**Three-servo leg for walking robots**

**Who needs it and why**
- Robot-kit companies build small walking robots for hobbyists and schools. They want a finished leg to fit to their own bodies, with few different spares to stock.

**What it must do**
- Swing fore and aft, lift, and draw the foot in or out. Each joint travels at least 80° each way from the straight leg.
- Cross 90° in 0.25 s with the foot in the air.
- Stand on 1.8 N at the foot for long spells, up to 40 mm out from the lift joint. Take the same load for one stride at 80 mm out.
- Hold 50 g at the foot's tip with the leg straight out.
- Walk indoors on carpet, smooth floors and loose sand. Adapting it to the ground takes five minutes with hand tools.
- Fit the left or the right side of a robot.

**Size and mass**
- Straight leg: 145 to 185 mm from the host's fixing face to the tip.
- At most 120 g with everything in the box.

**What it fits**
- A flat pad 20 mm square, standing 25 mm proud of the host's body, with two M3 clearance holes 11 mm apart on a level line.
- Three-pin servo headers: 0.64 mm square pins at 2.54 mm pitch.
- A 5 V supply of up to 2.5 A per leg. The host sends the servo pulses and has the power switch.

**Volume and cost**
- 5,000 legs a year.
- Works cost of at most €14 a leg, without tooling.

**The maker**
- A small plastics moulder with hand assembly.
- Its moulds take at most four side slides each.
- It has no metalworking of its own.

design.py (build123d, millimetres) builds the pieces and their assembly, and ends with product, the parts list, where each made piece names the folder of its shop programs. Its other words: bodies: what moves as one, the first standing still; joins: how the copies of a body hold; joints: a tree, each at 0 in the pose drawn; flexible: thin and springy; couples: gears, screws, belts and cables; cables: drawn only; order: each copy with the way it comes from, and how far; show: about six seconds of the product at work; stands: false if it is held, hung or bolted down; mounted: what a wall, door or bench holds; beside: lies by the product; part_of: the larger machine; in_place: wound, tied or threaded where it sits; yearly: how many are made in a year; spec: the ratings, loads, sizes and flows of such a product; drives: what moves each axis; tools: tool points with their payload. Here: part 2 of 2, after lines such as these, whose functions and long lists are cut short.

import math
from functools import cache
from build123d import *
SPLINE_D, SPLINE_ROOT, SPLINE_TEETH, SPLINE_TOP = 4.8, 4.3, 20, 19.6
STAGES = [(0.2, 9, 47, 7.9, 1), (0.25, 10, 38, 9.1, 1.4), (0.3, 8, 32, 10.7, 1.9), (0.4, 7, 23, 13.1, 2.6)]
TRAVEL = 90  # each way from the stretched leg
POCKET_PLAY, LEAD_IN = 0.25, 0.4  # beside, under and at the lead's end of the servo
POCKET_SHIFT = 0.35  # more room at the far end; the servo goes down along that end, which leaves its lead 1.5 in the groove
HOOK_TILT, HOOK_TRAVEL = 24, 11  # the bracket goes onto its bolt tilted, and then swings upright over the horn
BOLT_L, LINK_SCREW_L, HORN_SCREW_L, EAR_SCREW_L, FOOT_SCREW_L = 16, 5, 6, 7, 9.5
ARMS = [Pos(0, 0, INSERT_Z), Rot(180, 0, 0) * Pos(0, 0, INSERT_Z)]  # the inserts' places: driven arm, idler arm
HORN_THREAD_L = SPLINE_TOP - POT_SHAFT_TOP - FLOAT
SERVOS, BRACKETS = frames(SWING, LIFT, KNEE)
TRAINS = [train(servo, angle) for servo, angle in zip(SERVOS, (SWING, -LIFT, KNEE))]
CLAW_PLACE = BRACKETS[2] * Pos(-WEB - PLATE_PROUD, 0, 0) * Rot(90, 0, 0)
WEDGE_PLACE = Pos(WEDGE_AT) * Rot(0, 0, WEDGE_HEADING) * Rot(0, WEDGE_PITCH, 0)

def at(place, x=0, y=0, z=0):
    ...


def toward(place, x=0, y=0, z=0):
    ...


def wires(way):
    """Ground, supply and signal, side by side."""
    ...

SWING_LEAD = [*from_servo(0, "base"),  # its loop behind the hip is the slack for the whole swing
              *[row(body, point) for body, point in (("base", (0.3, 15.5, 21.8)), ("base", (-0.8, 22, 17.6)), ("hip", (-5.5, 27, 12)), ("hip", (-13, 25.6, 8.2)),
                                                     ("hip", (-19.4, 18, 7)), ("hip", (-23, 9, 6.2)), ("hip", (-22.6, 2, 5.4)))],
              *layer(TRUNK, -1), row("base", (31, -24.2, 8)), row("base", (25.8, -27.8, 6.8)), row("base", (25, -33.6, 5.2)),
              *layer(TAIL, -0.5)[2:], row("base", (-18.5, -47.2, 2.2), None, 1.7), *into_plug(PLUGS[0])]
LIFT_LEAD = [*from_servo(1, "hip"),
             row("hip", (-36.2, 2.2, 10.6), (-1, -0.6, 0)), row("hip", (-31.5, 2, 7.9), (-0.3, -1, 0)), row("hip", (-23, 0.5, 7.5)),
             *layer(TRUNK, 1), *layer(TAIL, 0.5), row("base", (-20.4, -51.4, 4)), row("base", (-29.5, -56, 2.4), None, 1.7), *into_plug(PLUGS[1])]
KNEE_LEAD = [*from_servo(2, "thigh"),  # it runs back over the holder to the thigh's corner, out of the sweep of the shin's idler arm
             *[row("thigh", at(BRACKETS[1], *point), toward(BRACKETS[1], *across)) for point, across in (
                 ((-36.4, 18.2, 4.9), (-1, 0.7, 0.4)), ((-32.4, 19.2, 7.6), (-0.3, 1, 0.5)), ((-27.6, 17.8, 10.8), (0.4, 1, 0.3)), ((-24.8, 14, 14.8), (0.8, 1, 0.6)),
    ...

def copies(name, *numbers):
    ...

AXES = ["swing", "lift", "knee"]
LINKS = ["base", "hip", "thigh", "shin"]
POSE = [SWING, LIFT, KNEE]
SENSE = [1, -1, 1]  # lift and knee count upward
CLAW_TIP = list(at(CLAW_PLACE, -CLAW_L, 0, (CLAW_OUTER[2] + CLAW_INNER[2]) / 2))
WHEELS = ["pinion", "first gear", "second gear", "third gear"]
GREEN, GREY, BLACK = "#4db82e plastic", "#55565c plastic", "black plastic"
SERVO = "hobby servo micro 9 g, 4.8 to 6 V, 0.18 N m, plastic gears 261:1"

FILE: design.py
SERVO_PARTS = {  # material, finish, grams
    "case": ("ABS", BLACK, 1.25), "cover": ("ABS", BLACK, 0.8), "cap": ("ABS", BLACK, 0.35), "screw": ("steel", "zinc steel", 0.12),
    "motor": ("steel", "zinc steel", 3.9), "pin": ("steel", "steel", 0.07), "potentiometer": ("phenolic", "dark green plastic", 0.7),
    "board": ("FR4", "green plastic", 0.3), "chip": ("epoxy", BLACK, 0.08), "pinion": ("brass", "brass", 0.1),
    "first gear": ("acetal (POM)", "white plastic", 0.1), "second gear": ("acetal (POM)", "white plastic", 0.15), "third gear": ("acetal (POM)", "white plastic", 0.2),
    "output": ("acetal (POM)", "white plastic", 0.3), "wiper shaft": ("brass", "brass", 0.2)}
HORN_THREAD = {"threads": [{"male": False, "d": 2, "pitch": 0.4, "from": [0, 0, SPLINE_TOP], "to": [0, 0, SPLINE_TOP - HORN_THREAD_L]}]}


def servo_fixed(n):
    return [f"Servo {part}-{n}" for part in ("case", "cover", "cap", "motor", "pin", "potentiometer", "board", "chip")] + copies("Servo screw", *range(4 * n - 3, 4 * n + 1))


def servo_whole(n):
    return servo_fixed(n) + [f"Servo {part}-{n}" for part in (*WHEELS, "output", "wiper shaft")]


def holder_side(n):
    """What of joint n stands with its holder."""
    return [f"Holder-{n}", f"Pivot bolt-{n}", f"Pivot nut-{n}", f"Locknut-{n}", *servo_fixed(n), *copies("Ear screw", 2 * n - 1, 2 * n), *link_nuts_of(n)]


def bracket_side(n):
    """What of joint n turns with its bracket."""
    return [f"{name}-{n}" for name in ("Bracket", "Horn", "Pivot bush", "Horn screw", "Servo output", "Servo wiper shaft")]


def put(names, way, travel):
    return {"put": names, "from": way, "travel": travel}


def link_nuts_of(n):
    """The hip holder has nuts on both sides, so that it mounts as a left or a right leg."""
    return copies("Link nut", 2 * n - 1, 2 * n) + (copies("Link nut", 7, 8) if n == 1 else [])


def holder_steps(n):
    """Bolt, nuts, servo, ear screws and horn go into a holder from its open side; a socket reaches the pivot nut from below."""
    up = toward(SERVOS[n - 1], z=1)
    return [{"put": [f"Holder-{n}"]}, put([f"Pivot bolt-{n}"], up, 36), put([f"Pivot nut-{n}"], -up, 16), put(link_nuts_of(n), up, 20),
            {"put": servo_whole(n), "path": [toward(SERVOS[n - 1], y=-POCKET_SHIFT - POCKET_PLAY), 25 * up]},
            put(copies("Ear screw", 2 * n - 1, 2 * n), up, 15), put([f"Horn-{n}"], up, 10)]


def link_steps(n, load, screws):
    """A bracket takes its bush, and the next holder or the foot on its web."""
    tips = toward(BRACKETS[n - 1], x=1)
    return [{"put": [f"Bracket-{n}"]}, put([f"Pivot bush-{n}"], tips, 20), put([load], -tips, 15), put(screws, tips, 45)]


def joint_steps(n):
    """With the servo at mid-travel, the link is hooked onto the bolt tilted, and swung upright onto the horn."""
    bracket, up = BRACKETS[n - 1], toward(SERVOS[n - 1], z=1)
    return [{"put": [f"@{LINKS[n]} link"], "turn": {"at": at(bracket * ARMS[1]), "axis": toward(bracket, y=-1), "angle": HOOK_TILT},
             "path": [-HOOK_TRAVEL * up, toward(bracket * Rot(0, -HOOK_TILT, 0), x=-30)]},
            put([f"Horn screw-{n}"], up, 12), put([f"Locknut-{n}"], -up, 8)]


product = {
    "name": "Three-servo leg for a modular walking robot",
    "yearly": 5000,
    "pieces": {
        "Holder": {"folder": "holder", "material": "ABS", "finish": GREEN},
        "Bracket": {"folder": "bracket", "material": "ABS", "finish": GREY},
        "Horn": {"folder": "horn", "material": "ABS", "finish": GREEN},
        "Pivot bush": {"folder": "pivot_bush", "material": "ABS", "finish": GREEN},
        "Claw": {"folder": "claw", "material": "ABS", "finish": GREEN},
        "Wedge": {"folder": "wedge", "material": "ABS", "finish": GREEN},
        "Pad": {"folder": "pad", "material": "ABS", "finish": GREEN},
        "Foot plate": {"folder": "foot_plate", "material": "ABS", "finish": GREEN},
        **{f"Servo {part}": {"bought": SERVO, "material": material, "finish": finish, "grams": grams, **(HORN_THREAD if part == "output" else {})}
           for part, (material, finish, grams) in SERVO_PARTS.items()},
        "Ear screw": {"bought": f"tapping screw 2 x {EAR_SCREW_L}, cross-recessed pan head with collar", "material": "steel", "finish": "zinc steel", "grams": 0.27,
                      "threads": [{"male": True, "d": 2, "pitch": -0.9, "from": [0, 0, 0], "to": [0, 0, -EAR_SCREW_L]}]},
        # Horn screws, pivot bolts and link screws are ordered with a nylon locking patch, and drawn plain
        "Horn screw": {"bought": f"ISO7045 M2x{HORN_SCREW_L}", "finish": "blackened steel"},
        "Pivot bolt": {"bought": f"ISO4017 M3x{BOLT_L}"},
        "Pivot nut": {"bought": "ISO4032 M3"},  # run up snug, to 200 N: 13 MPa on the holder's floor
        "Locknut": {"bought": "ISO10511 M3"},
        "Link screw": {"bought": f"ISO7045 M3x{LINK_SCREW_L}"},
        "Link nut": {"bought": "ISO4035 M3"},
        "Foot screw": {"bought": f"TAPPING 2.9x{FOOT_SCREW_L}"},
        "Plug": {"bought": "servo plug, 3 sockets at 2.54 mm, 3 A", "material": "PA6", "finish": BLACK, "grams": 0.4},
        **{name: {"bought": "cable tie 2.5 x 100, nylon, 80 N", "material": "pa66", "finish": BLACK, "grams": 0.1, "flexible": True} for name in ("Bundle tie", "Hip tie", "Thigh tie")},
    },
    "bodies": {
        "base": holder_side(1),
        "hip": bracket_side(1) + holder_side(2) + copies("Link screw", 1, 2) + ["Hip tie-1"],
        "thigh": bracket_side(2) + holder_side(3) + copies("Link screw", 3, 4) + ["Thigh tie-1"],
        "shin": bracket_side(3) + ["Claw-1", "Foot plate-1"] + copies("Foot screw", 1, 2),
        **{f"{axis} {wheel}": [f"Servo {wheel}-{n}"] for n, axis in enumerate(AXES, 1) for wheel in WHEELS},
    },
    "joins": [
        *[[nut, f"Holder-{n}", "snap"] for n in (1, 2, 3) for nut in link_nuts_of(n)],
        ["Foot plate-1", "Claw-1", "weld"], ["Foot plate-2", "Wedge-1", "weld"],  # ultrasonic
    ],
    "joints": [
        *[{"name": axis, "type": "hinge", "on": LINKS[k], "moves": LINKS[k + 1], "at": at(SERVOS[k]), "axis": toward(SERVOS[k], z=SENSE[k]),
           "range": [-TRAVEL - POSE[k], TRAVEL - POSE[k]]} for k, axis in enumerate(AXES)],
        *[{"name": f"{axis} {wheel}", "type": "hinge", "on": LINKS[k], "moves": f"{axis} {wheel}", "at": at(place, z=stage[3]), "axis": toward(SERVOS[k], z=SENSE[k])}
          for k, axis in enumerate(AXES) for wheel, place, stage in zip(WHEELS, TRAINS[k], STAGES)],
    ],
    "couples": [{"follows": f"{axis} {wheel}", "drive": f"{axis} {ahead}".removesuffix(" output"), "ratio": -stage[2] / stage[1], "between": [f"Servo {wheel}-{n}", f"Servo {ahead}-{n}"]}
                for n, axis in enumerate(AXES, 1) for wheel, ahead, stage in reversed(list(zip(WHEELS, [*WHEELS[1:], "output"], STAGES)))],
    # Peak is the servo's stall torque and speed its speed without load; no lasting torque is published, so half of stall is taken.
    "drives": [{"joint": axis, "by": [f"Servo cover-{n}", f"Servo output-{n}"], "rated": 0.09, "peak": 0.18, "speed": 600} for n, axis in enumerate(AXES, 1)],
    "tools": [{"on": "Claw-1", "at": CLAW_TIP, "payload_kg": 0.05}],
    # One rail, from the host's servo board: 4.8 to 6 V, 0.7 A a servo at stall, 2.1 A in all; the host's switch cuts it.
    # Plug-1, Plug-2 and Plug-3 bring ground (brown), supply (red) and a 50 Hz pulse (orange) to the boards of swing, lift and knee.
    # The leg has no fuse or cell of its own; both are the host's.
    # On each board the chip reads the potentiometer on its three legs and drives the motor on its two tags.
    "cables": wires(SWING_LEAD) + wires(LIFT_LEAD) + wires(KNEE_LEAD),
    "order": [
        *holder_steps(1),
        {"group": "lift servo", "steps": holder_steps(2)},
        {"group": "hip link", "steps": link_steps(1, "@lift servo", copies("Link screw", 1, 2))},
        *joint_steps(1),
        {"group": "knee servo", "steps": holder_steps(3)},
        {"group": "thigh link", "steps": link_steps(2, "@knee servo", copies("Link screw", 3, 4))},
        *joint_steps(2),
        {"group": "claw", "steps": [{"put": ["Claw-1"]}, put(["Foot plate-1"], toward(CLAW_PLACE, x=1), 15)]},
        {"group": "shin link", "steps": link_steps(3, "@claw", copies("Foot screw", 1, 2))},
        *joint_steps(3),
        put(copies("Plug", 1, 2, 3), [0, 0, 1], 15),  # each comes crimped to its servo's lead, and goes through the holder's window ahead of the servo
        {"put": ["Thigh tie-1", "Hip tie-1", *copies("Bundle tie", 1, 2, 3, 4)], "in_place": "tied"},
        # To change the foot, the shin comes off at its horn screw and locknut; the bolt stays in the holder.
        put(["Wedge-1"], [0, 0, 1], 25), put(["Foot plate-2"], toward(WEDGE_PLACE, x=1), 15), put(["Pad-1"], [0, 0, 1], 20),
    ],
    "show": [
        {"move": {"lift": 35, "knee": 20}, "seconds": 0.6},
        {"move": {"swing": -55, "lift": 5, "knee": 95}, "seconds": 1},
        {"move": {"lift": 15, "knee": 0}, "seconds": 0.7},
        {"move": {"lift": 0}, "seconds": 0.3},
        {"move": {"swing": 5}, "seconds": 1},
        {"move": {"lift": 35, "knee": 45}, "seconds": 0.6},
        {"move": {"swing": -45, "knee": 10}, "seconds": 0.8},
        {"move": {"lift": 0, "knee": 0}, "seconds": 0.5},
        {"move": {"swing": 0}, "seconds": 0.8},
    ],
    "stands": False,
    "mounted": ["Holder-1"],
    "part_of": "modular walking robot",
    "beside": ["Wedge-1", "Foot plate-2", "Pad-1"],
    "spec": {"grams": 105, "volts": 5, "loads": [{"on": "Claw-1", "newtons": 1.8, "way": [0, 0, 1], "at": CLAW_TIP}]},
}
